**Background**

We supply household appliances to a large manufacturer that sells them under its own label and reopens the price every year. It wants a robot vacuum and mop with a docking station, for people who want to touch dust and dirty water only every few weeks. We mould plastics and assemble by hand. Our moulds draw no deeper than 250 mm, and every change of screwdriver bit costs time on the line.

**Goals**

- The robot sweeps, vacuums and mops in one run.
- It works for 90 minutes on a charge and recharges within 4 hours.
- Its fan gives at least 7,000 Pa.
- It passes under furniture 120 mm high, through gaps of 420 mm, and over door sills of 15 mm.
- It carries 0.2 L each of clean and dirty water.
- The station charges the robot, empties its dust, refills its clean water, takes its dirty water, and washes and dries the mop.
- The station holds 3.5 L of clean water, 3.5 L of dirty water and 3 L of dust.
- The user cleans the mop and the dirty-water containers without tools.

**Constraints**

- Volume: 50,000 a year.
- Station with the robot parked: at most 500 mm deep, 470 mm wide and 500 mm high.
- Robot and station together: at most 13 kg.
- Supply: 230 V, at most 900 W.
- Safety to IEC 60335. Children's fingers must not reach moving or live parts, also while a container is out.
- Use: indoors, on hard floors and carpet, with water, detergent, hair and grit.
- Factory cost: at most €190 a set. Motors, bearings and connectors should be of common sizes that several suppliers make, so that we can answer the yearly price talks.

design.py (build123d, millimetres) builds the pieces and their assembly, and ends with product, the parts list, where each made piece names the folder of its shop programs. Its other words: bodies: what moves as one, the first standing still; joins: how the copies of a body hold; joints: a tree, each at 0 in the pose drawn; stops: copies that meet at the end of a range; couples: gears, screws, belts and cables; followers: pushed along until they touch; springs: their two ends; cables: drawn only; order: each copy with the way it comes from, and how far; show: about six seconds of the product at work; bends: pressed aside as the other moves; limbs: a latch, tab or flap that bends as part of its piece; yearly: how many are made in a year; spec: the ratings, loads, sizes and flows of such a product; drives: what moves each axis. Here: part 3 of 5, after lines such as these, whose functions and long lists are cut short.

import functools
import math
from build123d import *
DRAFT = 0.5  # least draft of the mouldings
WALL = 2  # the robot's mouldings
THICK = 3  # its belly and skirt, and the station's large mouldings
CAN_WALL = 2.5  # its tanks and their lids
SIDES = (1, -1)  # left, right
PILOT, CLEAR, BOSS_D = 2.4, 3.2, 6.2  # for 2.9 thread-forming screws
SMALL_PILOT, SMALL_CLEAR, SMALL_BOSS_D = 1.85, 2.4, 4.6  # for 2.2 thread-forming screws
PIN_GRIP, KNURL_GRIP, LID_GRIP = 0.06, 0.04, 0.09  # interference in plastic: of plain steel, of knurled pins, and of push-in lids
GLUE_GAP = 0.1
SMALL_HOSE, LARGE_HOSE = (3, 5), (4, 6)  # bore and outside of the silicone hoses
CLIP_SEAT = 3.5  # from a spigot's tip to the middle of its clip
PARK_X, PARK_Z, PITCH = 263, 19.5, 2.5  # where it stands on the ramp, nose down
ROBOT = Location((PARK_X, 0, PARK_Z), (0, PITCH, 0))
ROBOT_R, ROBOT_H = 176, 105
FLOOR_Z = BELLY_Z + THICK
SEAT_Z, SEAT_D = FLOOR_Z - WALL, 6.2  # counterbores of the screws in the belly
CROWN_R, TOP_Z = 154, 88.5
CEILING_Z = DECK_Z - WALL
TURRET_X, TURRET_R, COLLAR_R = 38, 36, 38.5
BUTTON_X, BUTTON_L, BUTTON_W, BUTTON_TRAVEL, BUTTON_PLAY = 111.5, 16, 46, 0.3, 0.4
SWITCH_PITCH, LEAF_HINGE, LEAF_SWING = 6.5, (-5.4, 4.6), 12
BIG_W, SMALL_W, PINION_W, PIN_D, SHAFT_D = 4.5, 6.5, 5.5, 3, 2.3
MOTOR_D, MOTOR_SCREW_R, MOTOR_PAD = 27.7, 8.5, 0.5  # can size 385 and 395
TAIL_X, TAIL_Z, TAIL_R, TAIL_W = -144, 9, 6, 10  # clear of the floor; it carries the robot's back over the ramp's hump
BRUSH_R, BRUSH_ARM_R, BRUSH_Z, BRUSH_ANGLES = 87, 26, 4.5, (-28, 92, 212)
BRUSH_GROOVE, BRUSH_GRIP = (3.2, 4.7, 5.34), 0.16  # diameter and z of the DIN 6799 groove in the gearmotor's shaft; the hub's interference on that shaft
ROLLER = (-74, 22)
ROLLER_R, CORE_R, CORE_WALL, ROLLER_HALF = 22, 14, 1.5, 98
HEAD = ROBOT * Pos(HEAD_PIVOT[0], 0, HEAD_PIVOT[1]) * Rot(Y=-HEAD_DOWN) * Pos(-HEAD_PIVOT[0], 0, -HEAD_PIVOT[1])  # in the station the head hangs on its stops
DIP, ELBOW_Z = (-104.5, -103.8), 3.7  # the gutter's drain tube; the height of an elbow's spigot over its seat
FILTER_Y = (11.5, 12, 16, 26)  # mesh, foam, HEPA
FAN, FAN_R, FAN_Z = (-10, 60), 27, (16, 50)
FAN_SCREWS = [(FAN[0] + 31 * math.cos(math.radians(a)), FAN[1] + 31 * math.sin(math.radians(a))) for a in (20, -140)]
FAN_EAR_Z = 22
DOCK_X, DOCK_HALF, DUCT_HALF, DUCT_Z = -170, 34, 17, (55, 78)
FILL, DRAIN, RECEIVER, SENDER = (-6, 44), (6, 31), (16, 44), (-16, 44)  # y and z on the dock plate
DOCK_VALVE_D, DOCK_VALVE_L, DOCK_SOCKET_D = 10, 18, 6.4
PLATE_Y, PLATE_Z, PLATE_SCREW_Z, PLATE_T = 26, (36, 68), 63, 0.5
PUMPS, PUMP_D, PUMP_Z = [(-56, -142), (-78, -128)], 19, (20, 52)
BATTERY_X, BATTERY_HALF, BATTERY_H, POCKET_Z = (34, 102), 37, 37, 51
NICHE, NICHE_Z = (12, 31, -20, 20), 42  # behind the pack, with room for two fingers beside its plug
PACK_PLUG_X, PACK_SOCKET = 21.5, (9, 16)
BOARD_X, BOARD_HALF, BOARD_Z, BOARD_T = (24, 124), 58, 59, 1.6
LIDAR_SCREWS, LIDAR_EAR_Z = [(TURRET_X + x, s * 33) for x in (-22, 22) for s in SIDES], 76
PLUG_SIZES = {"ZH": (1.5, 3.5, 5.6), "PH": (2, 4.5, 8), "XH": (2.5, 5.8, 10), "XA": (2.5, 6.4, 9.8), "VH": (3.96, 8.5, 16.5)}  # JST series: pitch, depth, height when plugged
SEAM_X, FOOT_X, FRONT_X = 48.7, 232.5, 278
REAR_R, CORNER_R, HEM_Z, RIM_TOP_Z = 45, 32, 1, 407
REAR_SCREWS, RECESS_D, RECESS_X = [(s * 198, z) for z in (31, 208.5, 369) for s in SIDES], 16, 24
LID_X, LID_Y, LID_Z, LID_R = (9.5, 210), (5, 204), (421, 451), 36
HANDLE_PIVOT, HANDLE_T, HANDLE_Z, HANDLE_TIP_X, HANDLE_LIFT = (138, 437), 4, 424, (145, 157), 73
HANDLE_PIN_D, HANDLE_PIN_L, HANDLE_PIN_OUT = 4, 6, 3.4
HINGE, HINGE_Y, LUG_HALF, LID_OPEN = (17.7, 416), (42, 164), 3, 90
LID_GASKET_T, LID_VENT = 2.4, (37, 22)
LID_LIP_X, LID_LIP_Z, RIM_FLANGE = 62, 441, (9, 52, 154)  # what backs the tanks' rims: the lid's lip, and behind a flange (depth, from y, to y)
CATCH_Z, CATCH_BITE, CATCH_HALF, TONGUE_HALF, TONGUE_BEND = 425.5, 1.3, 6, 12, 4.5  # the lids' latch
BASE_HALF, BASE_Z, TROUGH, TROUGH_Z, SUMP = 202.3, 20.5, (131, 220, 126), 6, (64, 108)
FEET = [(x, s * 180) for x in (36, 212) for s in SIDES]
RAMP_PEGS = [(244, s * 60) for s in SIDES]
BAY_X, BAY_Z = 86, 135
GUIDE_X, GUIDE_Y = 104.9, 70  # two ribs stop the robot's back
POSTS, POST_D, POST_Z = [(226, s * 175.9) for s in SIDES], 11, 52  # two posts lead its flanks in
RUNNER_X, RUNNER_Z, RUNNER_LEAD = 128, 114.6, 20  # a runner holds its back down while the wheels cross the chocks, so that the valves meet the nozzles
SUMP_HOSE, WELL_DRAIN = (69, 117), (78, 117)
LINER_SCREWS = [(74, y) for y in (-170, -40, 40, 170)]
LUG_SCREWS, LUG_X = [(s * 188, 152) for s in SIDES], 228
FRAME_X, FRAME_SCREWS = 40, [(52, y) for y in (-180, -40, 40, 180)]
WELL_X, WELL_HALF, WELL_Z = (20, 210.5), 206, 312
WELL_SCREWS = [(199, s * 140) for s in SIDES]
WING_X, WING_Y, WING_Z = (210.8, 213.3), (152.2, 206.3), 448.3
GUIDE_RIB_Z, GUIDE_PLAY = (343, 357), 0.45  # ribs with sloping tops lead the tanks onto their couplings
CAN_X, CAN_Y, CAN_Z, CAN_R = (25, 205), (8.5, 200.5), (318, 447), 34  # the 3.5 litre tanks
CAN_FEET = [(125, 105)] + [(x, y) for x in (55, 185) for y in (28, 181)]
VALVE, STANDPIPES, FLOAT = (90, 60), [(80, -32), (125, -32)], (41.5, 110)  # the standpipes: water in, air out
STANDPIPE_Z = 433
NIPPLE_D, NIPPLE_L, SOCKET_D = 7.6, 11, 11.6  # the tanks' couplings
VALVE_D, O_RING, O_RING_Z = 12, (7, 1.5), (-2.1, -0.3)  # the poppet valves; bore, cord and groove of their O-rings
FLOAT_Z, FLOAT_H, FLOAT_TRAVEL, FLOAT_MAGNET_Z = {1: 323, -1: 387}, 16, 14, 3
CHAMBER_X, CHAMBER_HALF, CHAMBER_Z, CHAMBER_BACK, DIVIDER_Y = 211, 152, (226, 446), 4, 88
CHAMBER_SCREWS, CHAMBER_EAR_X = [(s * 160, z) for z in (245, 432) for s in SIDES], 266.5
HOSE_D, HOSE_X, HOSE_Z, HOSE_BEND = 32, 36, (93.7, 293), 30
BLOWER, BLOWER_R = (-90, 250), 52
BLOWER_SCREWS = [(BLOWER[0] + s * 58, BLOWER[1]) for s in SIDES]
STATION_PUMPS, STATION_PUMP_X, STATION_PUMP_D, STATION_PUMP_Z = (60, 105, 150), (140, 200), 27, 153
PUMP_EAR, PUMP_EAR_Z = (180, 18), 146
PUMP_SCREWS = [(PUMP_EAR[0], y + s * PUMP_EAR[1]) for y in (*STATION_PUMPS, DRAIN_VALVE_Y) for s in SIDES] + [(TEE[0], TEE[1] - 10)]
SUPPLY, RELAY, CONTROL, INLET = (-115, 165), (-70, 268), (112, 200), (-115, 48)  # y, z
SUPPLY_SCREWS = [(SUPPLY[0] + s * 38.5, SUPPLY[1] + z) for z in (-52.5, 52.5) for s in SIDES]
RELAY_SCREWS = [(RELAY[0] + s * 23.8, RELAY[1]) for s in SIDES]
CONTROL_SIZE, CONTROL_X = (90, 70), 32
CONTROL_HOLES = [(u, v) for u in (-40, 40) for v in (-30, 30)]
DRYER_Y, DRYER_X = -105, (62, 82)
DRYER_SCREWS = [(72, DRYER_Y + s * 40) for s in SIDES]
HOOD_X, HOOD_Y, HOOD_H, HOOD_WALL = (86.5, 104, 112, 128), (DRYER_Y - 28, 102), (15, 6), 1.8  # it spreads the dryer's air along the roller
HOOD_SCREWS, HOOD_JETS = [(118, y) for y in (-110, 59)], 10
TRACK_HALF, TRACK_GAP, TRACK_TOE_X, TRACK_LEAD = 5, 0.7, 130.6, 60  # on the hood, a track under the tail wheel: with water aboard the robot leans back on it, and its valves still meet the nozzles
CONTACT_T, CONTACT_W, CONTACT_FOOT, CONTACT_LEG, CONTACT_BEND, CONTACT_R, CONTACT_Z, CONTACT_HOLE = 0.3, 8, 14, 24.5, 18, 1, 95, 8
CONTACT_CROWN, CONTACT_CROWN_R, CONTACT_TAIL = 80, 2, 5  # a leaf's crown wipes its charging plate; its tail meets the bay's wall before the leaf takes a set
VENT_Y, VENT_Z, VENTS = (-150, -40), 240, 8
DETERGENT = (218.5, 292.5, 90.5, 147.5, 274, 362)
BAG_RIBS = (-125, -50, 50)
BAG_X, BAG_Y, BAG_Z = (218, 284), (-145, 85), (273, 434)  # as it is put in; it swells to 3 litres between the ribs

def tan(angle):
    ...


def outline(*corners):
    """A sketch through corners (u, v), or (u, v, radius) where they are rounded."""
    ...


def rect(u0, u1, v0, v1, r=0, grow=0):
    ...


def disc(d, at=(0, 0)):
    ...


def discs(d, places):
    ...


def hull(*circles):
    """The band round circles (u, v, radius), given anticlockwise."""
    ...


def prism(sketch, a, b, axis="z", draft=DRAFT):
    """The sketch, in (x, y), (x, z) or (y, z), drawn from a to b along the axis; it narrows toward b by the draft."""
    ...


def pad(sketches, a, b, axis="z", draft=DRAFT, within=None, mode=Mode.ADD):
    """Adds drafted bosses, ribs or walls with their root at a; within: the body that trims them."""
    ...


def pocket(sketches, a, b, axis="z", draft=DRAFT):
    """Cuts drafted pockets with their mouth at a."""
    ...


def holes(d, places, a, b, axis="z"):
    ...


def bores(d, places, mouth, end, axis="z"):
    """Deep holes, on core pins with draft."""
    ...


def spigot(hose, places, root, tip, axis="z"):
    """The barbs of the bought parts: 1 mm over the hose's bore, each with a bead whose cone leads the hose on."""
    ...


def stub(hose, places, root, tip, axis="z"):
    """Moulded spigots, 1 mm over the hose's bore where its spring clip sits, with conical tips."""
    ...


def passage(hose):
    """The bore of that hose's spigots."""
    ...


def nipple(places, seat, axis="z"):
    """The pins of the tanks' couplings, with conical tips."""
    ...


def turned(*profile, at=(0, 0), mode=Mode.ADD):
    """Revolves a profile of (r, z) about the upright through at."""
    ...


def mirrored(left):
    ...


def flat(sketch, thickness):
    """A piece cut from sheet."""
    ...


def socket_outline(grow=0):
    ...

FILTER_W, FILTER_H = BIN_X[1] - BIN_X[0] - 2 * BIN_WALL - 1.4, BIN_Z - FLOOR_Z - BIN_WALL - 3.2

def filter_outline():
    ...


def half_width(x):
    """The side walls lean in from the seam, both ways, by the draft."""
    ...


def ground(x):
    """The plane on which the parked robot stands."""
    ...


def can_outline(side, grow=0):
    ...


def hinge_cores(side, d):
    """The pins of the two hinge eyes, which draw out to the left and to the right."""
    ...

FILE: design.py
def station_tank(side):
    """3.5 litres. The clean one has a valve in its floor, the dirty one two standpipes."""
    bottom, top = CAN_Z
    post, seat = (FLOAT[0], side * FLOAT[1]), FLOAT_Z[side]
    with BuildPart() as tank:
        pad(can_outline(side), top, bottom)
        pocket(can_outline(side, -CAN_WALL), top + 0.1, bottom + CAN_WALL)
        heel, sole = HINGE[0] - (LID_Z[0] - HINGE[1]), RIM_TOP_Z + 0.6  # the open lid's hem stands on the lugs' heels
        eye = prism(outline((heel, sole), (CAN_X[0] + 3, sole), (CAN_X[0] + 3, HINGE[1] + 6), (heel + 1.6, HINGE[1] + 3.2, 3.5), (heel, sole + 2.6)), -220, 220, "y", 0)
        pad([rect(heel - 1, CAN_X[0] + 1.5, side * y - LUG_HALF, side * y + LUG_HALF) for y in HINGE_Y], HINGE[1] + 8, sole - 1, within=eye)
        pad([rect(CAN_X[0] - 0.4, CAN_X[0] + 1.5, side * y - LUG_HALF, side * y + LUG_HALF) for y in HINGE_Y], HINGE[1], top)
        pad(rect(CAN_X[0] - RIM_FLANGE[0], CAN_X[0] + 1.5, side * RIM_FLANGE[1], side * RIM_FLANGE[2], 1), top, top - CAN_WALL)
        # the lid's catch, under a land
        middle, tip = side * sum(CAN_Y) / 2, LID_X[1] - WALL + CATCH_BITE
        pad(outline((CAN_X[1] - 1, CATCH_Z), (tip, CATCH_Z), (tip, CATCH_Z + 0.8), (CAN_X[1] - 1, CATCH_Z + 7.5)), middle - CATCH_HALF, middle + CATCH_HALF, "y", 0)
        pad(rect(CAN_X[1] - 1.5, CAN_X[1] + 0.25, middle - CATCH_HALF - 0.2, middle + CATCH_HALF + 0.2), CATCH_Z, top)
        # inside and underneath
        feet = [(x, side * y) for x, y in CAN_FEET]
        pad(discs(10, feet), bottom + 1, WELL_Z + THICK)
        pocket(discs(5.6, feet), bottom + 3, WELL_Z + THICK + CAN_WALL)
        pad(disc(14, post), bottom + 1, seat)
        pad(disc(BOSS_D, post), seat - 1, seat + FLOAT_H + FLOAT_TRAVEL)
        pocket(disc(10.4, post), bottom - 0.1, seat - WALL)
        bores(PILOT, [post], seat + FLOAT_H + FLOAT_TRAVEL, seat + FLOAT_H - 1)
        if side > 0:
            holes(VALVE_D + GLUE_GAP, [VALVE], bottom - 1, bottom + 3)
        else:
            pad(discs(15, STANDPIPES), bottom + 1, STANDPIPE_Z)
            pocket(discs(SOCKET_D, STANDPIPES), bottom - 0.1, top)
            pocket(discs(SOCKET_D + 2.4, STANDPIPES), bottom - 0.1, bottom + 1.6, draft=40)
        add(list(hinge_cores(side, PIN_D - KNURL_GRIP)), mode=Mode.SUBTRACT)
    return tank.part


def make_clean_tank():
    return station_tank(1)


def make_dirty_tank():
    return station_tank(-1)


def lid_outline(grow=0):
    (x0, x1), (y0, y1), g = LID_X, LID_Y, grow
    return outline((x0 - g, y0 - g, 12 + g), (x1 + g, y0 - g, 12 + g), (x1 + g, y1 + g, 12 + g), (x0 - g, y1 + g, LID_R + g))


def latch_cores(side):
    """Two slits free a tongue in the lid's front, whose window takes the tank's catch"""
    middle = side * sum(CAN_Y) / 2
    slits = [rect(middle + s * TONGUE_HALF, middle + s * (TONGUE_HALF + 1.5), LID_Z[0] - 2, CAN_Z[1] + 0.5) for s in SIDES]
    return [prism(cut, 260, LID_X[1] - 2.5, "x", 0) for cut in (*slits, rect(middle - CATCH_HALF - 0.7, middle + CATCH_HALF + 0.7, CATCH_Z - 0.05, CATCH_Z + 4))]


def pivot_cores(side):
    """The holes in which the handle's pins turn, in the order of the hinge cores."""
    near, far = sorted(side * y for y in LID_Y)
    return prism(disc(HANDLE_PIN_D + 0.2, HANDLE_PIVOT), far - 6, far + 220, "y", 0), prism(disc(HANDLE_PIN_D + 0.2, HANDLE_PIVOT), near + 6, near - 220, "y", 0)


@functools.cache
def left_lid():
    hem, top = LID_Z
    with BuildPart() as lid:
        pad(lid_outline(), hem, top)
        fillet(lid.edges().group_by(Axis.Z)[-1], 1.5)
        ledge = lid_outline(2.5) - rect(HANDLE_PIVOT[0] - 17, HANDLE_PIVOT[0] + 6, -10, 220) - rect(LID_X[1] - 14, 220, -10, 220)
        pad(list(ledge.faces()), hem, HANDLE_Z - 0.3)  # the handle lies on this ledge, and its tips meet it when it is raised
        pocket(lid_outline(-WALL), hem - 0.1, top - CAN_WALL)
        eye = prism(hull((*HINGE, 3.8), (HINGE[0] - 0.5, top, 6.9)), -220, 220, "y", 0)
        pad([rect(LID_X[0] + 2.5, CAN_X[0] - 1, y + s * (LUG_HALF - 0.1), y + s * (LUG_HALF + 4.2)) for y, s in zip(HINGE_Y, SIDES)], top - 1, HINGE[1] - 5, within=eye)
        pad([rect(LID_X[0] + 1, HINGE[0], y + s * (LUG_HALF + 0.6), y + s * (LUG_HALF + 3.4)) for y, s in zip(HINGE_Y, SIDES)], top - 1, hem + 1)
        pad([rect(CAN_X[0] + 20, CAN_X[1] - 3.6, y - 0.75, y + 0.75) for y in range(35, 200, 35)], top - 1, top - 14.5)  # against the suction in the dirty tank
        pad((can_outline(1, -CAN_WALL - 0.1) - can_outline(1, -CAN_WALL - 1.9)) & rect(LID_LIP_X, 220, 0, 220), top - 1, LID_LIP_Z, draft=2)  # it keeps the rim under the gasket and the catch in the latch
        add([*hinge_cores(1, PIN_D + 0.1), *pivot_cores(1), *latch_cores(1)], mode=Mode.SUBTRACT)
    return lid.part


def make_clean_lid():
    with BuildPart() as lid:
        add(left_lid())
        holes(1.2, [LID_VENT], LID_Z[1] - CAN_WALL - 1, LID_Z[1] + 1)
    return lid.part


def make_dirty_lid():
    return mirrored(left_lid())


def make_lid_gasket():
    return flat((can_outline(1, 0.6) - can_outline(1, -CAN_WALL - 0.1)).face(), LID_GASKET_T)


def handle_core(side):
    """The seats of the handle's pins: through the arm that faces the other tank, and blind in the outer one"""
    return prism(disc(HANDLE_PIN_D - KNURL_GRIP, HANDLE_PIVOT), side * (LID_Y[1] + HANDLE_PIN_OUT), side * -60, "y", 0)


@functools.cache
def make_clean_handle():
    top, (low_x, high_x) = LID_Z[1], HANDLE_TIP_X
    with BuildPart() as handle:
        pad(lid_outline(0.4 + HANDLE_T) - lid_outline(0.4), HANDLE_Z, top, draft=0.7)
        pad(outline((0, HANDLE_Z - 1), (low_x - 0.4, HANDLE_Z - 1, 10), (high_x + 0.4, top + 1, 5), (0, top + 1)), -10, 220, "y", 0, mode=Mode.INTERSECT)
        add(handle_core(1), mode=Mode.SUBTRACT)
    return handle.part


def make_dirty_handle():
    return mirrored(make_clean_handle())


def make_tank_seal():
    """A sleeve on a nipple, whose thin rib the socket squeezes by a fifth, so that the tank lifts off easily"""
    bore, socket = NIPPLE_D / 2 - 0.3, SOCKET_D / 2
    with BuildPart() as seal:
        turned((bore, 0), (socket - 0.9, 0), (socket - 0.8, 6), (socket + 0.32, 6.2), (socket + 0.32, 6.6), (socket - 0.8, 6.8), (socket - 0.9, NIPPLE_L), (bore - 0.1, NIPPLE_L))
    return seal.part


# Station: inside


def trough_outline(grow=0):
    (x0, x1, half), (sump_x, sump_y), g = TROUGH, SUMP, grow
    return outline((x0 - g, -half - g, 6 + g), (x1 + g, -half - g, 6 + g), (x1 + g, half + g, 6 + g), (sump_x - g, half + g, 6 + g), (sump_x - g, sump_y - g, 6 + g), (x0 - g, sump_y - g, 6 - g))


def make_base():
    plan = lambda i: outline((12 + i, i - BASE_HALF, 36 - i), (FOOT_X - 0.2 - i, i - BASE_HALF), (FOOT_X - 0.2 - i, BASE_HALF - i), (12 + i, BASE_HALF - i, 36 - i))
    screws, under = LINER_SCREWS + FRAME_SCREWS + DRYER_SCREWS + HOOD_SCREWS, BASE_Z - THICK
    with BuildPart() as base:
        pad(plan(0), HEM_Z, BASE_Z)
        pocket(plan(THICK), HEM_Z - 0.1, under)
        pad([rect(14, FOOT_X - 2, y - 0.8, y + 0.8) for y in (-155, -80, 0, 80, 155)] + [rect(x - 0.8, x + 0.8, 1 - BASE_HALF, BASE_HALF - 1) for x in (88, 108)], under + 1, TROUGH_Z)
        pad(trough_outline(THICK), under + 1, TROUGH_Z - THICK, draft=2)
        pad(discs(16, FEET), under + 1, 2, draft=2)
        pad(discs(BOSS_D + 0.2, screws), under + 1, under - 8)
        pad([rect(FOOT_X - 2, x + 6, y - 9, y + 9, 1) for x, y in RAMP_PEGS], HEM_Z, HEM_Z + THICK)  # tongues for the ramp
        pad(discs(6.1, RAMP_PEGS), HEM_Z + 1, 11)
        pocket(discs(3, RAMP_PEGS), HEM_Z - 0.1, 9)
        pad(discs(POST_D, POSTS), BASE_Z - 1, POST_Z)
        bores(POST_D - 2 * CAN_WALL, POSTS, under - 0.1, POST_Z - CAN_WALL)
        pocket(trough_outline(), BASE_Z + 0.1, TROUGH_Z, draft=2)
        pad(rect(SUMP[0] - 1, SUMP_HOSE[0] + 2.4, SUMP_HOSE[1] - 5, SUMP_HOSE[1] + 5, 0.5) - disc(5.9, SUMP_HOSE), TROUGH_Z - 1, BASE_Z - 2)  # a clip for the sump's hose
        pocket(discs(11.4, FEET), BASE_Z + 0.1, 2 + THICK, draft=2)
        holes(PILOT, screws, BASE_Z + 1, under - 9)
    return base.part


def make_debris_tray():
    """It strains the wash water. Its ridge combs the pile of the hanging roller and takes no weight off the wheels."""
    x0, x1, half = TROUGH
    plan, middle = (x0 + 1, x1 - 1, 1 - half, SUMP[1] - 2), (HEAD * Pos(ROLLER[0], 0, ROLLER[1])).position
    with BuildPart() as tray:
        pad(rect(*plan, 5), BASE_Z - 1.5, TROUGH_Z, draft=2)
        pocket(rect(*plan, 3.4, -1.6), BASE_Z, TROUGH_Z + 1.6, draft=2)
        pad(rect(middle.X - 1.1, middle.X + 1.1, -ROLLER_HALF, ROLLER_HALF), TROUGH_Z + 1, middle.Z - ROLLER_R + 1)
        pocket([rect(x - 7, x + 7, y - 0.9, y + 0.9) for x in (x0 + 16, x1 - 16) for y in range(-105, 100, 14)], TROUGH_Z + 2, TROUGH_Z - 1, draft=0)
        pocket([rect(x - 1, x + 1, plan[3] - 4, plan[3] + 1) for x in range(x0 + 10, x1 - 8, 7)], BASE_Z, TROUGH_Z + 1.6)  # a comb toward the sump
    return tray.part


def hood_body(inset):
    (rear, shoulder, knee, front), (high, low) = HOOD_X, [BASE_Z + h - inset for h in HOOD_H]
    side = outline((rear - 1, 0), (front + 1, 0), (front + 1, low), (knee - 0.45 * inset, low), (shoulder - 0.45 * inset, high), (rear - 1, high))
    return (prism(rect(rear, front, *HOOD_Y, 3 - inset, -inset), BASE_Z - inset / 10, high + 1) & prism(side, -200, 200, "y", 0)).solid()


def track_body(inset):
    """The tail wheel's track lies parallel to the parked robot's floor, behind a nose that lifts the wheel onto it."""
    rear, brow, toe = HOOD_X[1], HOOD_X[3] - inset, TRACK_TOE_X - inset
    top = lambda x: ground(x) + TAIL_Z - TAIL_R - TRACK_GAP - inset
    side = outline((rear - 1, 0), (toe + 1, 0), (toe + 1, top(brow) - (toe + 1 - brow) * tan(TRACK_LEAD)), (brow, top(brow), 2.5 - inset), (rear - 1, top(rear - 1)))
    return (prism(rect(rear, toe, inset - TRACK_HALF, TRACK_HALF - inset), BASE_Z - inset / 10, top(rear) + 1) & prism(side, -20, 20, "y", 0)).solid()


def make_dryer_hood():
    """It lies on the base under the robot's tail, and leads the warm air to a row of jets that blow under the guard at the roller."""
    pitch = 2 * ROLLER_HALF / HOOD_JETS
    with BuildPart() as hood:
        add([hood_body(0), track_body(0)])
        add([hood_body(HOOD_WALL), track_body(HOOD_WALL)], mode=Mode.SUBTRACT)
        pad(discs(9.6, HOOD_SCREWS), BASE_Z + HOOD_H[1] - 1, BASE_Z)
        pocket(discs(SEAT_D, HOOD_SCREWS), BASE_Z + HOOD_H[1] + 0.1, BASE_Z + WALL)
        holes(CLEAR, HOOD_SCREWS, BASE_Z - 1, BASE_Z + 3)
        pocket(rect(HOOD_X[0] - 1, HOOD_X[0] + 3, DRYER_Y - 25.4, DRYER_Y + 25.4), BASE_Z - 1, BASE_Z + 13.1)  # the dryer's nozzle
        pocket([rect(HOOD_X[3] - 3, HOOD_X[3] + 1, y - 3.5, y + 3.5) for y in (pitch * (k + 0.5) - ROLLER_HALF for k in range(HOOD_JETS))], BASE_Z - 1, BASE_Z + 3)
    return hood.part


def bay_x(z):
    return BAY_X + (z - BASE_Z) * tan(DRAFT)


def docked(y, z):
    """Where a place on the parked robot's dock plate meets the station: (y, z)."""
    return y, round((ROBOT * Pos(DOCK_X + 3, y, z)).position.Z, 1)


def liner_cores():
    """The pins of the slide that forms the bay's rear wall."""
    round_holes = [(d, docked(*at)) for d, pair in ((7, (FILL, DRAIN)), (5 + GLUE_GAP, (RECEIVER, SENDER))) for at in pair] + [(d, (s * PLATE_Y, CONTACT_Z + z)) for s in SIDES for d, z in ((SMALL_PILOT, CONTACT_HOLE), (4, CONTACT_FOOT))]
    return [prism(disc(d, at), 20, BAY_X + 2, "x", 0) for d, at in round_holes] + [prism(disc(HOSE_D - 3, (0, HOSE_Z[0])), 20, BAY_X + 2, "x")]


def make_bay_liner():
    roof, back = BAY_Z + THICK, BAY_X - THICK
    with BuildPart() as liner:
        pad(rect(back, FOOT_X, -BASE_HALF, BASE_HALF, 3), BASE_Z, roof)
        pocket(rect(BAY_X, FOOT_X + 20, THICK - BASE_HALF, BASE_HALF - THICK, 2), BASE_Z - 0.01, BAY_Z)
        pad([rect(68, back + 1, y0, y1, 2) for y0, y1 in ((-185, -155), (-55, 55), (155, 185))], BASE_Z, BASE_Z + THICK)
        pad(rect(WELL_DRAIN[0] - 4.5, back + 1, WELL_DRAIN[1] - 6, WELL_DRAIN[1] + 6, 2), BASE_Z, BASE_Z + THICK)  # the tank well drains through this lug into the sump
        stub(LARGE_HOSE, [WELL_DRAIN], BASE_Z + 1, BASE_Z + THICK + 8)
        holes(passage(LARGE_HOSE), [WELL_DRAIN], BASE_Z - 1, BASE_Z + 12)
        pad([rect(back + 1, GUIDE_X, s * GUIDE_Y - 1.8, s * GUIDE_Y + 1.8) for s in SIDES], BAY_Z + 1, BASE_Z + 22)
        toe = RUNNER_X + (roof - RUNNER_Z) / tan(RUNNER_LEAD)
        pad(rect(back + 1.5, toe, -1.3, 1.3), BAY_Z + 1, RUNNER_Z, within=prism(outline((back, RUNNER_Z), (RUNNER_X, RUNNER_Z, 20), (toe, roof), (back, roof)), -3, 3, "y", 0))
        pad(disc(HOSE_D + 1.1, (0, HOSE_Z[0])), back + 1.5, back - 14, "x")
        pad([disc(SMALL_BOSS_D + 0.2, (s * PLATE_Y, CONTACT_Z + CONTACT_HOLE)) for s in SIDES], back + 1.5, back - 4, "x")
        # on the roof: the blower's saddle, bosses for pumps, valve and tee, and lugs for the shell
        saddle = prism(rect(128.7, 131.3, BLOWER[0] - 26, BLOWER[0] + 26), roof - 1, BLOWER[1] - 31) - prism(disc(80.1, BLOWER), 120, 140, "x", 0)
        add(saddle)
        pad([rect(118, 142, BLOWER[0] + s * 20 - 1, BLOWER[0] + s * 20 + 1) for s in SIDES], roof - 1, roof + 40)
        pad(discs(BOSS_D + 0.2, PUMP_SCREWS), roof - 1, PUMP_EAR_Z)
        pad([rect(LUG_X - 2.7, LUG_X + 0.12, y - 7, y + 7) for y, _ in LUG_SCREWS], roof - 1, LUG_SCREWS[0][1] + 5)
        pocket([hull((y, z, CLEAR / 2), (y, z + 10, CLEAR / 2 + 0.2)) for y, z in LUG_SCREWS], LUG_X - 4, LUG_X + 1, "x", 0)
        pocket(rect(back - 1, BAY_X + 2, DRYER_Y - 26, DRYER_Y + 26), BASE_Z - 1, BASE_Z + 13.5)  # the dryer's nozzle
        holes(CLEAR, LINER_SCREWS, BASE_Z - 1, BASE_Z + 4)
        holes(PILOT, PUMP_SCREWS, PUMP_EAR_Z + 1, roof - 0.5)
        add(liner_cores(), mode=Mode.SUBTRACT)
    return liner.part


def make_dock_seal():
    """A collar of 30 Shore round the suction mouth, whose lip leans like the parked robot and gives under 3 N. z = 0 lies on the bay's wall."""
    mouth, lean, height = (-14.8, 14.8, -9.5, 9.5), 13 * tan(PITCH - DRAFT), 10.3
    with BuildPart() as seal:
        pad(rect(-20, 20, -17, 17, 5), 0, 2, draft=2)
        pad(rect(*mouth, 5, 2.45), 1, height + 1, draft=1, within=prism(outline((-13, 0), (13, 0), (13, height + lean), (-13, height - lean)), -25, 25, "x", 0))
        pocket(rect(*mouth, 4, 1), -0.1, height + 2, draft=0)
    return seal.part


def make_dock_nozzle():
    """Of 60 Shore. Its bead seals in the socket of the robot's valve, anywhere over 3.5 mm of depth and without pushing the robot out.
    The hose's connector swells its tail behind the bay's wall, on which z = 0 lies."""
    bead = DOCK_SOCKET_D / 2 + 0.2
    with BuildPart() as nozzle:
        turned((2.35, -9), (3.3, -9), (3.7, -4), (3.7, 0), (5, 0), (5, 1.5), (3.5, 2.5), (bead - 0.3, 7), (bead - 0.3, 11.8), (bead, 12.4), (bead, 13.2), (2.4, 15), (1.7, 15), (1.8, -1), (2.3, -1.5))
    return nozzle.part


def make_dock_contact():
    """A leaf of spring temper with its foot on z = 0, bent up at x = 0 and back down over its crown.
    It is drawn as the parked robot holds it; free, it stands CONTACT_FREE further out."""
    with BuildPart() as contact:
        with BuildSketch(Plane.XZ):
            with BuildLine():
                foot = Line((-CONTACT_FOOT, 0), (0, 0))
                root = JernArc(foot @ 1, foot % 1, CONTACT_R + CONTACT_T, CONTACT_BEND)
                leg = PolarLine(root @ 1, CONTACT_LEG, CONTACT_BEND)
                crown = JernArc(leg @ 1, leg % 1, CONTACT_CROWN_R, -CONTACT_CROWN)
                PolarLine(crown @ 1, CONTACT_TAIL, CONTACT_BEND - CONTACT_CROWN)
                offset(amount=CONTACT_T, side=Side.LEFT)
            make_face()
        extrude(amount=CONTACT_W / 2, both=True)
        holes(SMALL_CLEAR, [(-CONTACT_HOLE, 0)], -1, 1)
    return contact.part


def control_screws():
    return [(CONTROL[0] - u, CONTROL[1] + v) for u, v in CONTROL_HOLES]


def make_inner_frame():
    """The bulkhead behind the bay: it carries the electrics, the tank well and the rear cover."""
    front, plate = FRAME_X + THICK, (-BASE_HALF, BASE_HALF, BASE_Z, WELL_Z)
    lower = [at for at in REAR_SCREWS if at[1] < WELL_Z]
    with BuildPart() as bulkhead:
        pad(rect(*plate, 2), FRAME_X, front, "x")
        pad(rect(*plate, 2) - rect(*plate, 1, -THICK), FRAME_X, FRAME_X - 11, "x")
        pad(rect(8 - BASE_HALF, BASE_HALF - 8, BASE_Z - 0.02, BASE_Z + THICK + 0.1), front, 60, "x")
        pad(discs(BOSS_D + 0.6, lower), FRAME_X + 1, RECESS_X + WALL, "x")
        pad(discs(BOSS_D + 0.2, control_screws() + RELAY_SCREWS), FRAME_X + 1, CONTROL_X, "x")
        windows = [rect(-22, 22, 70, WELL_Z + 9, 6), rect(-175, -112, 242, 298, 8), rect(60, 165, 105, 150, 8), rect(60, 165, 250, 295, 8), rect(-55, -30, 215, 235, 6)]
        pocket(windows, FRAME_X - 12, front + 1, "x")
        pocket([hull((*at, CLEAR / 2), (66, at[1], CLEAR / 2 + 0.2)) for at in FRAME_SCREWS], BASE_Z - 1, BASE_Z + 4, draft=0)
        holes(PILOT, lower + control_screws() + RELAY_SCREWS, RECESS_X, front + 1, "x")
        holes(3.4, SUPPLY_SCREWS, FRAME_X - 1, front + 1, "x")
        holes(14, LUG_SCREWS, FRAME_X - 1, front + 1, "x")  # a long driver reaches the lug screws through these
    return bulkhead.part


def well_outline(grow=0):
    (x0, x1), half, g = WELL_X, WELL_HALF, grow
    return outline((x0 - g, -half - g, CAN_R + 5 + g), (x1 + g, -half - g, 12 + g), (x1 + g, half + g, 12 + g), (x0 - g, half + g, CAN_R + 5 + g))


def well_cores():
    return [prism(disc(PILOT, at), -30, RECESS_X + 11, "x", 0) for at in REAR_SCREWS if at[1] > WELL_Z]


def flange_outline(grow=0):
    """The well's flange ends 0.7 inside the rear cover and the shell."""
    gap = THICK + 0.7 - grow
    rear, front, x = half_width(0) - gap, half_width(WELL_X[1]) - gap, WELL_X[1] + 0.2 + grow
    return outline((gap, -rear, REAR_R - gap), (x, -front, 2.5 + grow), (x, front, 2.5 + grow), (gap, rear, REAR_R - gap))


def make_tank_well():
    """Its flange is a tray with a kerb: what is spilt runs into the well, and from there through a hose to the sump."""
    couplings, floor, (knee, top) = [VALVE, *STANDPIPES], WELL_Z + THICK, GUIDE_RIB_Z
    inset = (CAN_Z[1] - CAN_Z[0]) * tan(DRAFT) - GUIDE_PLAY + 0.04
    rear, front, inner, outer = CAN_X[0] + inset, CAN_X[1] - inset, CAN_Y[0] + inset, CAN_Y[1] - inset
    with BuildPart() as well:
        pad(well_outline(), RIM_TOP_Z - 1, WELL_Z)
        pad(flange_outline(), RIM_TOP_Z, RIM_TOP_Z - WALL - CAN_WALL)
        # two wings close the station's inside beside the bag chamber, when a tank is out
        pad([rect(WELL_X[1] - 2, WING_X[1], s * WING_Y[0], s * WING_Y[1]) for s in SIDES], RIM_TOP_Z, RIM_TOP_Z - CAN_WALL)
        pad([rect(*WING_X, s * WING_Y[0], s * WING_Y[1]) for s in SIDES], RIM_TOP_Z, WING_Z)
        pad([disc(BOSS_D + 0.6, at) for at in REAR_SCREWS if at[1] > WELL_Z], 46, RECESS_X + WALL, "x")
        pocket(flange_outline(-1.6), RIM_TOP_Z + 0.1, RIM_TOP_Z - WALL)
        pocket(well_outline(-CAN_WALL), RIM_TOP_Z + 0.1, floor)
        ribs = [rect(x0, x1, s * y - 0.9, s * y + 0.9) for x0, x1 in ((WELL_X[0] + 1.5, rear), (front, WELL_X[1] - 1.5)) for y in (50, 160) for s in SIDES]
        ribs += [rect(x - 0.9, x + 0.9, s * outer, s * (WELL_HALF - 1.5)) for x in (75, 165) for s in SIDES]
        pad(ribs, floor - 1, top, within=prism(well_outline(), floor - 1, top, draft=0) - prism(rect(rear, front, -outer, outer, grow=3.3), top + 0.1, knee, draft=14))
        gable = prism(outline((-inner - 1, WELL_Z), (inner + 1, WELL_Z), (inner + 1, knee - 2), (1, top), (-1, top), (-inner - 1, knee - 2)), 0, 220, "x", 0)
        pad([rect(75, 165, -0.9, 0.9)] + [rect(x - 1, x + 1, -inner, inner) for x in (75, 165)], floor - 1, top + 1, within=gable)  # between the tanks
        pad(discs(10, WELL_SCREWS), floor - 1, floor + 2.5)  # kerbs round the screws
        pocket(discs(SEAT_D, WELL_SCREWS), floor + 3, floor)
        nipple(couplings, floor)
        stub(LARGE_HOSE, [*couplings, WELL_DRAIN], WELL_Z + 1, WELL_Z - 10)
        bores(passage(LARGE_HOSE) + 0.4, [*couplings, WELL_DRAIN], floor + NIPPLE_L, WELL_Z - 11)
        holes(CLEAR, WELL_SCREWS, WELL_Z - 1, floor + 1)
        add(well_cores(), mode=Mode.SUBTRACT)
    return well.part


def chamber_cores():
    return [prism(disc(PILOT, at), CHAMBER_Z[1] + 40, WELL_Z - 11, "z", 0) for at in WELL_SCREWS]


def detergent_outlet():
    return (DETERGENT[2] + DETERGENT[3]) / 2, DETERGENT[4] + 11


def make_bag_chamber():
    """The bag's room, from which the blower draws, and beside it the detergent's."""
    box, front, back = (-CHAMBER_HALF, CHAMBER_HALF, *CHAMBER_Z), FRONT_X - THICK - 1, CHAMBER_X + CHAMBER_BACK
    inlet = (0, HOSE_Z[1])
    with BuildPart() as chamber:
        pad(rect(*box, 6), front, CHAMBER_X, "x")
        pad([rect(math.copysign(CHAMBER_HALF - 1, y), y + math.copysign(5, y), z - 6, z + 6, 2) for y, z in CHAMBER_SCREWS], CHAMBER_EAR_X, CHAMBER_EAR_X - THICK, "x")
        pocket(rect(*box, 3.5, -THICK), front + 0.1, back, "x")
        pad([rect(DIVIDER_Y - 1.3, DIVIDER_Y + 1.3, CHAMBER_Z[0] + 1.5, CHAMBER_Z[1] - 1.5), rect(DIVIDER_Y, CHAMBER_HALF - 1.5, DETERGENT[4] - 2.6, DETERGENT[4])], back - 1, front, "x")
        pad([rect(y - 1, y + 1, CHAMBER_Z[0] + 1.5, BAG_Z[0]) for y in BAG_RIBS], back - 1, back + 45, "x")  # the bag lies on these ribs
        pad(disc(HOSE_D + 1.1, inlet), CHAMBER_X + 1, CHAMBER_X - 14, "x")
        pad(disc(HOSE_D, inlet), back - 1, back + 12, "x")
        pad(discs(BOSS_D + 0.2, BLOWER_SCREWS), back - 1, back + 7, "x")
        pad([rect(y - 3.2, y + 3.2, WELL_Z - 7, WELL_Z + 0.04, 1) for _, y in WELL_SCREWS], CHAMBER_X + 1, WELL_SCREWS[0][0] - 4, "x")
        pad(rect(6 - CHAMBER_HALF, CHAMBER_HALF - 6, RIM_TOP_Z + 2, RIM_TOP_Z + 4.5), CHAMBER_X + 1, CHAMBER_X - 3.5, "x")  # drips fall off this lip into the tank well
        nipple([detergent_outlet()], back, "x")
        stub(LARGE_HOSE, [detergent_outlet()], CHAMBER_X + 1, CHAMBER_X - 9, "x")
        pocket(disc(HOSE_D - 3.4, inlet), CHAMBER_X - 15, back + 13, "x")
        slots = [(BLOWER[0] + 5.5 * k, math.sqrt(21 ** 2 - (5.5 * abs(k) + 1) ** 2)) for k in range(-3, 4)]  # too narrow for a child's finger
        pocket([rect(y - 1.75, y + 1.75, BLOWER[1] - h, BLOWER[1] + h, 1.5) for y, h in slots], back + 0.1, CHAMBER_X - 1, "x", 1)
        bores(passage(LARGE_HOSE) + 0.4, [detergent_outlet()], back + NIPPLE_L, CHAMBER_X - 10, "x")
        holes(PILOT, BLOWER_SCREWS, CHAMBER_X - 1, back + 6, "x")
        holes(CLEAR, CHAMBER_SCREWS, CHAMBER_EAR_X - 4, CHAMBER_EAR_X + 1, "x")
        add(chamber_cores(), mode=Mode.SUBTRACT)
    return chamber.part


def make_chamber_gasket():
    box = (-CHAMBER_HALF, CHAMBER_HALF, *CHAMBER_Z)
    return flat((rect(*box, 6.5, 0.5) - rect(*box, 3, -THICK)).face(), 1.5)


def make_blower_gasket():
    return flat((disc(64) - disc(44)).face(), 3)


def make_motor_filter():
    """It stands tight between two ribs, over the blower's slots."""
    return flat(rect(BAG_RIBS[0] + 0.6, BAG_RIBS[1] - 0.6, CHAMBER_Z[0] + THICK + 0.4, BAG_Z[0] - 1, 3), 8)


def make_exhaust_filter():
    return flat(rect(*VENT_Y, VENT_Z, VENT_Z + 7 * VENTS - 3.5, 4, 4), 5)


def make_bag_collar():
    """z = 0 is its back; the hole grips the chamber's inlet, the loop is for a finger."""
    with BuildPart() as collar:
        pad(rect(-45, 70, BAG_Z[0] - HOSE_Z[1], 45, 8), 0, WALL, draft=2)
        pad(disc(HOSE_D + 3.2), 1, 7, draft=1)
        bores(HOSE_D - 0.08, [(0, 0)], 0, 8)
        pocket(rect(48, 62, -8, 36, 6), -1, 3)
    return collar.part


def detergent_core():
    return prism(disc(VALVE_D - PIN_GRIP, detergent_outlet()), 150, DETERGENT[0] + 3, "x", 0)


def make_detergent_tank():
    *plan, bottom, top = DETERGENT
    with BuildPart() as tank:
        pad(rect(*plan, 6), top, bottom)
        pad(disc(15.5, detergent_outlet()), plan[0] + 1.5, plan[0] - 1.3, "x")  # the valve's seat
        pocket(rect(*plan, 4.4, -1.6), top + 0.1, bottom + 1.6)
        add(detergent_core(), mode=Mode.SUBTRACT)
    return tank.part


def make_detergent_lid():
    *plan, _, top = DETERGENT
    with BuildPart() as lid:
        pad(rect(*plan, 6), top, top + 1.6, draft=2)
        pad(rect(*plan, 4.4, LID_GRIP / 2 - 1.6) - rect(*plan, 3.2, -2.8), top, top - 3, draft=0)
        pad(rect(plan[1] - 2, plan[1] + 3, plan[2] + 17, plan[3] - 17, 1), top, top + 1.6, draft=2)  # thumb tab
        holes(1.2, [((plan[0] + plan[1]) / 2, (plan[2] + plan[3]) / 2)], top - 1, top + 2)  # vent
    return lid.part

def make_control_board():
    length, width = CONTROL_SIZE
    with BuildPart() as board:
        extrude(rect(-length / 2, length / 2, -width / 2, width / 2, 3), BOARD_T, dir=(0, 0, 1))
        holes(CLEAR, CONTROL_HOLES, -1, 3)
    return board.part


# Bought parts


def rods(*steps, at=(0, 0), mode=Mode.ADD):
    """Plain cylinders (diameter, from z, to z) on one axis."""
    add([prism(disc(d, at), a, b, draft=0) for d, a, b in steps], mode=mode)


def block(x0, x1, y0, y1, z0, z1, r=0, mode=Mode.ADD):
    pad(rect(x0, x1, y0, y1, r), z0, z1, draft=0, mode=mode)


@functools.cache
def screw(d, length, head_d, head_h, pointed=True):
    """A pan head with a cross recess."""
    tip = [(0.1 * d, -length), (d / 2, 0.8 * d - length)] if pointed else [(0.38 * d, -length), (d / 2, 0.12 * d - length)]
    with BuildPart() as part:
        turned((0, -length), *tip, (d / 2, 0), (head_d / 2, 0), (head_d / 2, 0.5 * head_h), (0.32 * head_d, head_h), (0, head_h))
        pocket([rect(-0.26 * head_d, 0.26 * head_d, -0.12 * d, 0.12 * d), rect(-0.12 * d, 0.12 * d, -0.26 * head_d, 0.26 * head_d)], head_h + 0.1, 0.35 * head_h, draft=0)
    return part.part


def make_screw():  # TAPPING 2.9x9.5
    return screw(2.9, 9.5, 5.5, 2.4)


def make_small_screw():  # TAPPING 2.2x6.5
    return screw(2.2, 6.5, 4.2, 1.8)


def make_board_screw():  # TAPPING 2.9x8
    return screw(2.9, 8, 5.5, 2.4)


def make_motor_screw():  # ISO 7045 M2.5x5
    return screw(2.5, 5, 5, 2.1, False)


def make_m3_screw():  # ISO 7045 M3x6
    return screw(3, 6, 5.6, 2.4, False)


@functools.cache
def ring(outside, bore, height):
    with BuildPart() as part:
        extrude(disc(outside) - disc(bore) if bore else disc(outside), height, dir=(0, 0, 1))
    return part.part


def dowel(length):  # ISO 2338; knurls aren't drawn
    with BuildPart() as pin:
        rods((PIN_D, 0, length))
        chamfer(pin.edges().filter_by(GeomType.CIRCLE), 0.3)
    return pin.part


def make_handle_pin():
    """Knurled into the handle from inside the lid, whose wall its head holds; z = 0 is under the head."""
    with BuildPart() as pin:
        rods((HANDLE_PIN_D, -HANDLE_PIN_L, 0), (7, 0, 0.6))
        chamfer(pin.edges().group_by(Axis.Z)[0], 0.3)
    return pin.part


def make_lip_seal():
    with BuildPart() as seal:
        turned((9, 0), (9, 3), (7, 3), (5.92, 1.2), (5.92, 0.6), (6.9, 0.6), (7.5, 2), (8, 2), (8, 0))
    return seal.part


def make_foot():
    with BuildPart() as foot:
        turned((0, -2), (5, -2), (6, 0), (0, 0))
    return foot.part


def can_motor(length, encoder):
    """The front lies on z = 0, the shaft points to +z, the screws lie along x."""
    with BuildPart() as motor:
        rods((MOTOR_D, 5.5 - length, 0))
        fillet(motor.edges().group_by(Axis.Z)[-1], 0.9)
        rods((MOTOR_D - 1, -length, 5.5 - length), (10, 0, 2), (10, -length - 2.5, -length))
        if encoder:  # the Hall board and the cap over the magnet disc
            rods((25, -length - 2.6, -length - 1), (15, -length - 6, -length - 2.6))
        else:
            pad([rect(s * 9 - 0.2, s * 9 + 0.2, -1.4, 1.4) for s in SIDES], -length, -length - 5, draft=0)
        holes(SHAFT_D + 0.04, [(0, 0)], -3, 3)
        holes(2.5, [(s * MOTOR_SCREW_R, 0) for s in SIDES], -3, 1)
    return motor.part


def make_wheel_motor():
    return can_motor(37.8, True)


def make_roller_motor():
    return can_motor(42, False)


def motor_shaft(length):
    with BuildPart() as shaft:
        rods((SHAFT_D, -2.9, length))
        chamfer(shaft.edges().group_by(Axis.Z)[-1], 0.2)
    return shaft.part


def make_brush_motor():
    """A 25 mm gearmotor standing on z = 0, its shaft down."""
    with BuildPart() as motor:
        rods((25, 0, 19), (24.4, 19, 47), (7, -2, 0), (8, 47, 49))
        holes(4.06, [(0, 0)], -3, 4)
        holes(3, [(0, s * 8.5) for s in SIDES], -1, 5)
    return motor.part


def make_brush_shaft():
    d, low, high = BRUSH_GROOVE
    with BuildPart() as shaft:
        rods((4, BRUSH_Z - 1 - FLOOR_Z, 3.9))
        block(1.5, 3, -3, 3, -12, -2.5, mode=Mode.SUBTRACT)
        pocket(disc(5) - disc(d), low - FLOOR_Z, high - FLOOR_Z, draft=0)
    return shaft.part


def make_tuft():
    """A bundle of nylon bristles along +x, which fans out and droops to the floor."""
    with BuildPart() as tuft:
        loft([Plane.YZ.offset(BRUSH_ARM_R) * rect(-2, 2, BRUSH_Z - 1.2, BRUSH_Z + 1.2, 1), Plane.YZ.offset(BRUSH_R) * rect(-6, 6, 0.3, 1.4, 0.5)])
        block(BRUSH_ARM_R - 12, BRUSH_ARM_R + 0.3, -1.8, 1.8, BRUSH_Z + 0.1, BRUSH_Z + 1.3)
    return tuft.part


def make_fan():
    """A brushless blower: the inlet is on top, the outlet blows along +x."""
    (x, y), (bottom, top) = FAN, FAN_Z
    with BuildPart() as fan:
        rods((2 * FAN_R, top - 20, top), (36, bottom, top - 20), (28, top, top + 3), at=FAN)
        block(x, x + 33, y - FAN_R + 2, y - 8, top - 20, top)
        pad([hull((*FAN, 8), (*at, 4)) for at in FAN_SCREWS], FAN_EAR_Z, FAN_EAR_Z + 2.5, draft=0)
        rods((2 * FAN_R - 3, top - 18.5, top - 1.5), (25, top - 2, top + 4), (3.06, bottom + 4, top), at=FAN, mode=Mode.SUBTRACT)
        block(x, x + 34, y - FAN_R + 3.5, y - 9.5, top - 18.5, top - 1.5, mode=Mode.SUBTRACT)
        holes(CLEAR, FAN_SCREWS, FAN_EAR_Z - 1, FAN_EAR_Z + 3)
    return fan.part


def impeller(radius, height, shaft_d, shaft_l, blades=9):
    """Its back plate lies on z = 0."""
    with BuildPart() as wheel:
        rods((2 * radius, 0, 1.2), (0.4 * radius, 0, 0.5 * height), (shaft_d, -shaft_l, 0))
        pad([Rot(Z=k * 360 / blades) * outline((0.4 * radius, 0), (0.75 * radius, -0.6 * radius), (0.75 * radius + 0.7, -0.6 * radius + 0.5), (0.4 * radius + 0.7, 0.5)) for k in range(blades)], 1, height, draft=0)
    return wheel.part


def make_lidar():
    with BuildPart() as lidar:
        top = CEILING_Z - 2.5
        pad(hull((TURRET_X, 0, 33), (TURRET_X + 44, 0, 13)), top - 12, top, draft=0)
        pad([hull((TURRET_X, 0, 10), (*at, 4.2)) for at in LIDAR_SCREWS], LIDAR_EAR_Z - 2, LIDAR_EAR_Z, draft=0)
        holes(CLEAR, LIDAR_SCREWS, LIDAR_EAR_Z - 3, LIDAR_EAR_Z + 1)
        holes(20.06, [(TURRET_X, 0)], top - 8, top + 1)
    return lidar.part


def make_lidar_head():
    """It turns about z, with the laser's and the camera's lens in a flat on its side."""
    foot, top = CEILING_Z - 2.2, ROBOT_H - 3.5
    with BuildPart() as head:
        rods((57, foot, top), (20, foot - 8.25, foot))
        fillet(head.edges().group_by(Axis.Z)[-1], 1.5)
        block(-4, 20, -30, -24, TOP_Z + 1.5, top - 3, 1, mode=Mode.SUBTRACT)
        block(-4, 20, 24, 30, TOP_Z + 1.5, top - 3, 1, mode=Mode.SUBTRACT)
        holes(6, [(1, TOP_Z + 5.7), (10, TOP_Z + 5.7)], -25, -21, "y")
    return head.part


def make_battery():
    """Eight 18650 cells, two layers of four, in shrink wrap."""
    with BuildPart() as pack:
        pad(rect(-BATTERY_HALF, BATTERY_HALF, POCKET_Z - BATTERY_H - 0.1, POCKET_Z - 0.1, 9), *BATTERY_X, "x", 0)
    return pack.part


def make_battery_socket():
    """On the board's lead; it snaps into the niche's roof from above."""
    roof, half = NICHE_Z + WALL, PACK_SOCKET[1] / 2
    with BuildPart() as socket:
        pad(socket_outline(), NICHE_Z - 8, roof + 6, draft=0)
        pad(socket_outline(1.8), roof, roof + 1.5, draft=0)
        pad([outline((s * (half - 0.5), NICHE_Z), (s * (half + 0.7), NICHE_Z), (s * half, NICHE_Z - 4), (s * (half - 0.5), NICHE_Z - 4)) for s in SIDES], PACK_PLUG_X - 2.5, PACK_PLUG_X + 2.5, "x", 0)  # catches
        pocket(socket_outline(-1.5), NICHE_Z - 9, NICHE_Z, draft=0)
    return socket.part


def make_battery_plug():
    """On the pack's lead."""
    with BuildPart() as pack_plug:
        pad(socket_outline(-1.48), NICHE_Z - 0.1, NICHE_Z - 8, draft=0)
        pad(socket_outline(-0.5), NICHE_Z - 8, NICHE_Z - 18, draft=0)
    return pack_plug.part


def make_hepa_filter():
    with BuildPart() as hepa:
        depth = FILTER_Y[3] - FILTER_Y[2]
        extrude(filter_outline(), depth, dir=(0, 0, 1))
        pocket([rect(2 - FILTER_W / 2, FILTER_W / 2 - 2, z, z + 2.4) for z in range(3, int(FILTER_H) - 4, 4)], depth + 0.01, 2, draft=6)  # pleats
    return hepa.part


def make_pump():
    """A diaphragm pump standing on z = 0, with its two barbs on top."""
    height = PUMP_Z[1] - PUMP_Z[0]
    with BuildPart() as pump:
        rods((PUMP_D - 0.1, 0, 18), (PUMP_D, 18, height))
        spigot(SMALL_HOSE, [(s * 5, 0) for s in SIDES], height, height + 6)
        holes(passage(SMALL_HOSE), [(s * 5, 0) for s in SIDES], height - 4, height + 7)
    return pump.part


def dock_valve(hose):
    """A funnel and a socket for the station's nozzle, then the valve and a spigot; its flange lies on z = 0."""
    with BuildPart() as valve:
        rods((DOCK_VALVE_D + 2.5, 0, 1), (DOCK_VALVE_D, 7 - DOCK_VALVE_L, 0))
        spigot(hose, [(0, 0)], 7 - DOCK_VALVE_L, -DOCK_VALVE_L)
        turned((0, 1), (DOCK_VALVE_D / 2, 1), (DOCK_SOCKET_D / 2, -1.5), (DOCK_SOCKET_D / 2, -8.5), (0, -8.5), mode=Mode.SUBTRACT)
        holes(passage(hose), [(0, 0)], -DOCK_VALVE_L - 1, 1)
    return valve.part


def make_fill_valve():
    """It passes only from the socket to the spigot: the station's pump opens it."""
    return dock_valve(SMALL_HOSE)


def make_outlet_valve():
    """It passes only from the spigot to the socket: the station's suction opens it, and its spring bears the full tank."""
    return dock_valve(LARGE_HOSE)


def make_hose_connector():
    with BuildPart() as connector:
        rods((7, 0, 1.5))
        spigot(LARGE_HOSE, [(0, 0)], 0, -7)
        spigot(LARGE_HOSE, [(0, 0)], 1.5, 8.5)
        holes(passage(LARGE_HOSE), [(0, 0)], -8, 9)
    return connector.part


@functools.cache
def hose_clip(hose):
    """A spring band with two ears toward +x; z = 0 is the spigot's tip."""
    bore, low, high = hose[0] + 1, -CLIP_SEAT - 1.5, 1.5 - CLIP_SEAT
    with BuildPart() as clip:
        rods((bore + 2.4, low, high))
        pad([Rot(Z=s * 25) * rect(bore / 2 + 0.5, bore / 2 + 4, -0.25, 0.25) for s in SIDES], low, high, draft=0)
        holes(bore, [(0, 0)], low - 1, high + 1)
    return clip.part


def make_hose_elbow():
    """Its stem is glued in below z = 0; the spigot points to +y."""
    with BuildPart() as elbow:
        block(-3.5, 3.5, -3.5, 3.5, 0, 7, 1)
        rods((LARGE_HOSE[0] + 1, -5, 0))
        spigot(LARGE_HOSE, [(0, ELBOW_Z)], 3, 10.5, "y")
        holes(passage(LARGE_HOSE), [(0, 0)], -6, ELBOW_Z + 2)
        holes(passage(LARGE_HOSE) - 0.1, [(0, ELBOW_Z)], 0, 11, "y")
    return elbow.part


def make_tank_sensor():
    """It feels the water through the tank's wall, on which z = 0 lies."""
    with BuildPart() as sensor:
        block(-10, 10, -4, 4, 0, 3, 1)
    return sensor.part


def make_switch():
    """A 13 x 6 microswitch on z = 0, the origin between its holes, the lever at +y."""
    with BuildPart() as case:
        block(-6.4, 6.4, -1.5, 5, 0, 5.8, 0.4)
        pad([rect(x - 0.25, x + 0.25, -5, -1) for x in (-5.08, 0, 5.08)], 2.3, 3.5, draft=0)
        block(-6.4, -4.4, 4, 5.5, 0, 5.8, 0.4)
        block(-5.9, 0.5, LEAF_HINGE[1], 6, 1.2, 4.6, mode=Mode.SUBTRACT)
        holes(0.9, [LEAF_HINGE], 0.3, 5.5)
        holes(2, [(s * SWITCH_PITCH / 2, 0) for s in SIDES], -1, 7)
    return case.part


def make_switch_leaf():
    with BuildPart() as leaf:
        rods((0.8, 0.4, 5.4), at=LEAF_HINGE)
        pad(hull((LEAF_HINGE[0], LEAF_HINGE[1] + 0.2, 0.15), (5.2, 7.65, 0.15)), 1.3, 4.5, draft=0)
    return leaf.part


def make_tact_switch():
    with BuildPart() as case:
        block(-3, 3, -3, 3, 0, 3.5)
        holes(3.56, [(0, 0)], 4, 2.5 - BUTTON_TRAVEL)
    return case.part


def make_drop_sensor():
    """An infrared pair that looks down through the floor, on which z = 0 lies."""
    with BuildPart() as sensor:
        block(-8.5, 8.5, -4, 4, 0, 8, 1)
        block(-7, 7, -3, 3, -WALL, 0, 1)
        holes(4, [(s * 3.5, 0) for s in SIDES], -3, -1)
    return sensor.part


def make_carpet_sensor():
    with BuildPart() as sensor:
        rods((14, -WALL, 0), (17, 0, 9))
    return sensor.part


def range_sensor(length, width, depth):
    """Its face, with emitter and receiver, lies on z = 0."""
    with BuildPart() as sensor:
        block(-length / 2, length / 2, -width / 2, width / 2, -depth, 0, 1)
        holes(5, [(s * length / 4, 0) for s in SIDES], -1, 1)
    return sensor.part


def make_infrared_eye():
    """A 5 mm receiver or emitter with its flange on z = 0."""
    with BuildPart() as eye:
        turned((0, -3), (2.9, -3), (2.9, 0), (2.5, 0), (2.5, 3, 1.5), (0, 3))
    return eye.part


def make_speaker():
    with BuildPart() as speaker:
        turned((0, 1.6), (12, 0.6), (12, 0), (14, 0), (14, 1.4), (11, 3.2), (6.8, 3.2), (6.8, 5), (0, 5))
    return speaker.part


@functools.cache
def plug(kind):
    """A keyed JST header with its plug in it, along x."""
    pitch, depth, height = PLUG_SIZES[kind[:2]]
    half = pitch * (int(kind[2:]) + 1) / 2
    with BuildPart() as header:
        block(-half, half, -depth / 2, depth / 2, 0, height - 2)
        block(0.3 - half, half - 0.3, 0.3 - depth / 2, depth / 2 - 0.8, height - 2, height)
        block(-0.6, 0.6, depth / 2 - 0.6, depth, 2, height, mode=Mode.SUBTRACT)  # the key
    return header.part


def make_blower():
    """A vacuum motor: its inlet face lies on z = 0 and looks along +z."""
    with BuildPart() as blower:
        rods((2 * BLOWER_R, -40, 0), (80, -108, -40))
        fillet(blower.edges().group_by(Axis.Z)[-1], 6)
        ears = [(y - BLOWER[0], 0) for y, _ in BLOWER_SCREWS]
        pad([rect(math.copysign(40, u), u + math.copysign(5, u), -6, 6, 2) for u, _ in ears], -0.5, 2, draft=0)
        pad([rect(math.copysign(40, u), math.copysign(BLOWER_R, u), -6, 6) for u, _ in ears], -8, 0, draft=0)
        rods((2 * BLOWER_R - 4, -22, -4), (38, -5, 1), (8.06, -70, -20), mode=Mode.SUBTRACT)
        pocket([Rot(Z=a) * rect(42, 49, -7, 7, 2) for a in range(30, 390, 60)], -41, -21, draft=0)  # exhaust
        holes(CLEAR, ears, -1, 3)
    return blower.part


def ears_and_barbs(barbs):
    """What the station's pumps and its valve share. They lie along x about the origin, the barbs toward -x."""
    half, x, under = (STATION_PUMP_X[1] - STATION_PUMP_X[0]) / 2, PUMP_EAR[0] - sum(STATION_PUMP_X) / 2, PUMP_EAR_Z - STATION_PUMP_Z
    spigot(LARGE_HOSE, barbs, -half, -half - 8, "x")
    block(x - 5, x + 5, -PUMP_EAR[1] - 4, PUMP_EAR[1] + 4, under, under + 2, 2)
    holes(passage(LARGE_HOSE), barbs, -half - 9, 4 - half, "x")
    holes(CLEAR, [(x, s * PUMP_EAR[1]) for s in SIDES], -15, 0)


def make_drain_valve():
    """It opens the dirty tank's pipe, its middle barb, to the sump or to the robot."""
    half = (STATION_PUMP_X[1] - STATION_PUMP_X[0]) / 2
    with BuildPart() as valve:
        block(-half, 16 - half, -11, 11, -7, 9, 2)
        block(15 - half, 18, -8, 8, -7, 8, 1)
        ears_and_barbs([(y, 0) for y in (-7, 0, 7)])
    return valve.part


def make_hose_tee():
    """The run lies along x, the branch points to +y, the lug to -y."""
    under = PUMP_EAR_Z - STATION_PUMP_Z
    with BuildPart() as tee:
        block(-4, 4, -4, 4, under, 4, 1)
        block(-4, 4, -14, 0, under, under + 2, 1)
        for axis, tip in ("x", -11), ("x", 11), ("y", 11):
            spigot(LARGE_HOSE, [(0, 0)], math.copysign(3, tip), tip, axis)
        holes(passage(LARGE_HOSE), [(0, 0)], -12, 12, "x")
        holes(passage(LARGE_HOSE) - 0.1, [(0, 0)], 0, 12, "y")
        holes(CLEAR, [(0, -10)], -15, 0)
    return tee.part


def make_station_pump():
    half = (STATION_PUMP_X[1] - STATION_PUMP_X[0]) / 2
    with BuildPart() as pump:
        pad(disc(STATION_PUMP_D), -half, -4, "x", 0)
        pad(disc(STATION_PUMP_D - 2.6), -4, half, "x", 0)
        ears_and_barbs([(s * 7, 0) for s in SIDES])
    return pump.part


def make_dryer():
    """A blower with a PTC heater; its nozzle reaches through the bay's wall."""
    with BuildPart() as dryer:
        block(*DRYER_X, DRYER_Y - 33, DRYER_Y + 33, BASE_Z, BASE_Z + 72, 3)
        block(DRYER_X[0] + 4, DRYER_X[1] - 4, DRYER_Y - 45, DRYER_Y + 45, BASE_Z, BASE_Z + THICK, 3)
        block(DRYER_X[1] - 1, BAY_X + 4, DRYER_Y - 25, DRYER_Y + 25, BASE_Z, BASE_Z + 13)
        block(DRYER_X[0] + 2, BAY_X + 5, DRYER_Y - 23, DRYER_Y + 23, BASE_Z + 2, BASE_Z + 11, mode=Mode.SUBTRACT)
        block(DRYER_X[0] + 2, DRYER_X[1] - 2, DRYER_Y - 23, DRYER_Y + 23, BASE_Z + 2, BASE_Z + 66, mode=Mode.SUBTRACT)
        holes(34, [(DRYER_Y, BASE_Z + 46)], DRYER_X[0] - 1, DRYER_X[0] + 3, "x")
        holes(CLEAR, DRYER_SCREWS, BASE_Z - 1, BASE_Z + 4)
    return dryer.part


def make_power_supply():
    """129 x 97 x 30, the base on z = 0, the terminals at +x."""
    with BuildPart() as supply:
        block(-64.5, 64.5, -48.5, 48.5, 0, 30)
        block(47.5, 65, -49, 47, 8, 31, mode=Mode.SUBTRACT)
        block(50, 62, -34, 34, 8, 22)
        pocket([rect(-56, 38, y - 1.5, y + 1.5) for y in range(-36, 40, 8)], 31, 29, draft=0)
        holes(3, [(z - SUPPLY[1], y - SUPPLY[0]) for y, z in SUPPLY_SCREWS], -1, 4)
    return supply.part


def make_relay():
    with BuildPart() as relay:
        block(-19, 19, -14, 14, 0, 20, 1)
        block(-29, 29, -6, 6, 0, THICK, 3)
        holes(CLEAR, [(y - RELAY[0], 0) for y, _ in RELAY_SCREWS], -1, 4)
    return relay.part


def make_mains_inlet():
    """IEC 60320 C14 with a fuse drawer; the flange lies on z = 0."""
    with BuildPart() as inlet:
        block(-15.2, 15.2, -17.2, 17.2, 0, 2.5, 2)
        block(-13.6, 13.6, -15.6, 15.6, -20, 0, 1)
        pad([outline((s * 13, -THICK), (s * 14.2, -THICK), (s * 13.6, -THICK - 5), (s * 13, -THICK - 5)) for s in SIDES], -5, 5, "y", 0)  # catches
        pad([rect(x - 0.4, x + 0.4, y - 2.4, y + 2.4) for x, y in ((-7, 2), (7, 2), (0, 8))], -20, -26, draft=0)
        pocket(outline((-12, -2), (12, -2), (12, 9), (7, 14), (-7, 14), (-12, 9)), 3, -14, draft=0)
        pad([rect(x - 1, x + 1, y - 2, y + 2) for x, y in ((-7, 4), (7, 4), (0, 8))], -14, -1, draft=0)
    return inlet.part


def make_dust_hose():
    """From the bay's mouth up to the bag."""
    (low, high), start, end = HOSE_Z, BAY_X - THICK - 2, CHAMBER_X - 2
    with BuildPart() as hose:
        with BuildLine(Plane.XZ) as path:
            FilletPolyline((start, low), (HOSE_X, low), (HOSE_X, high), (end, high), radius=HOSE_BEND)
        sweep(Pos(start, 0, low) * (Plane.YZ * (disc(HOSE_D + 3) - disc(HOSE_D))), path.line)
    return hose.part


def make_dust_bag():
    with BuildPart() as bag:
        pad(rect(*BAG_Y, *BAG_Z, 12), *BAG_X, "x", 0)
        fillet(bag.faces().sort_by(Axis.X)[-1].edges(), 8)
        pocket(rect(*BAG_Y, *BAG_Z, 11, -1), BAG_X[0] + 1, BAG_X[1] - 7, "x", 0)
        pocket(rect(*BAG_Y, *BAG_Z, 4, -8), BAG_X[0] + 1, BAG_X[1] - 1, "x", 0)
        holes(HOSE_D + 3.4, [(0, HOSE_Z[1])], BAG_X[0] - 1, BAG_X[0] + 2, "x")
    return bag.part
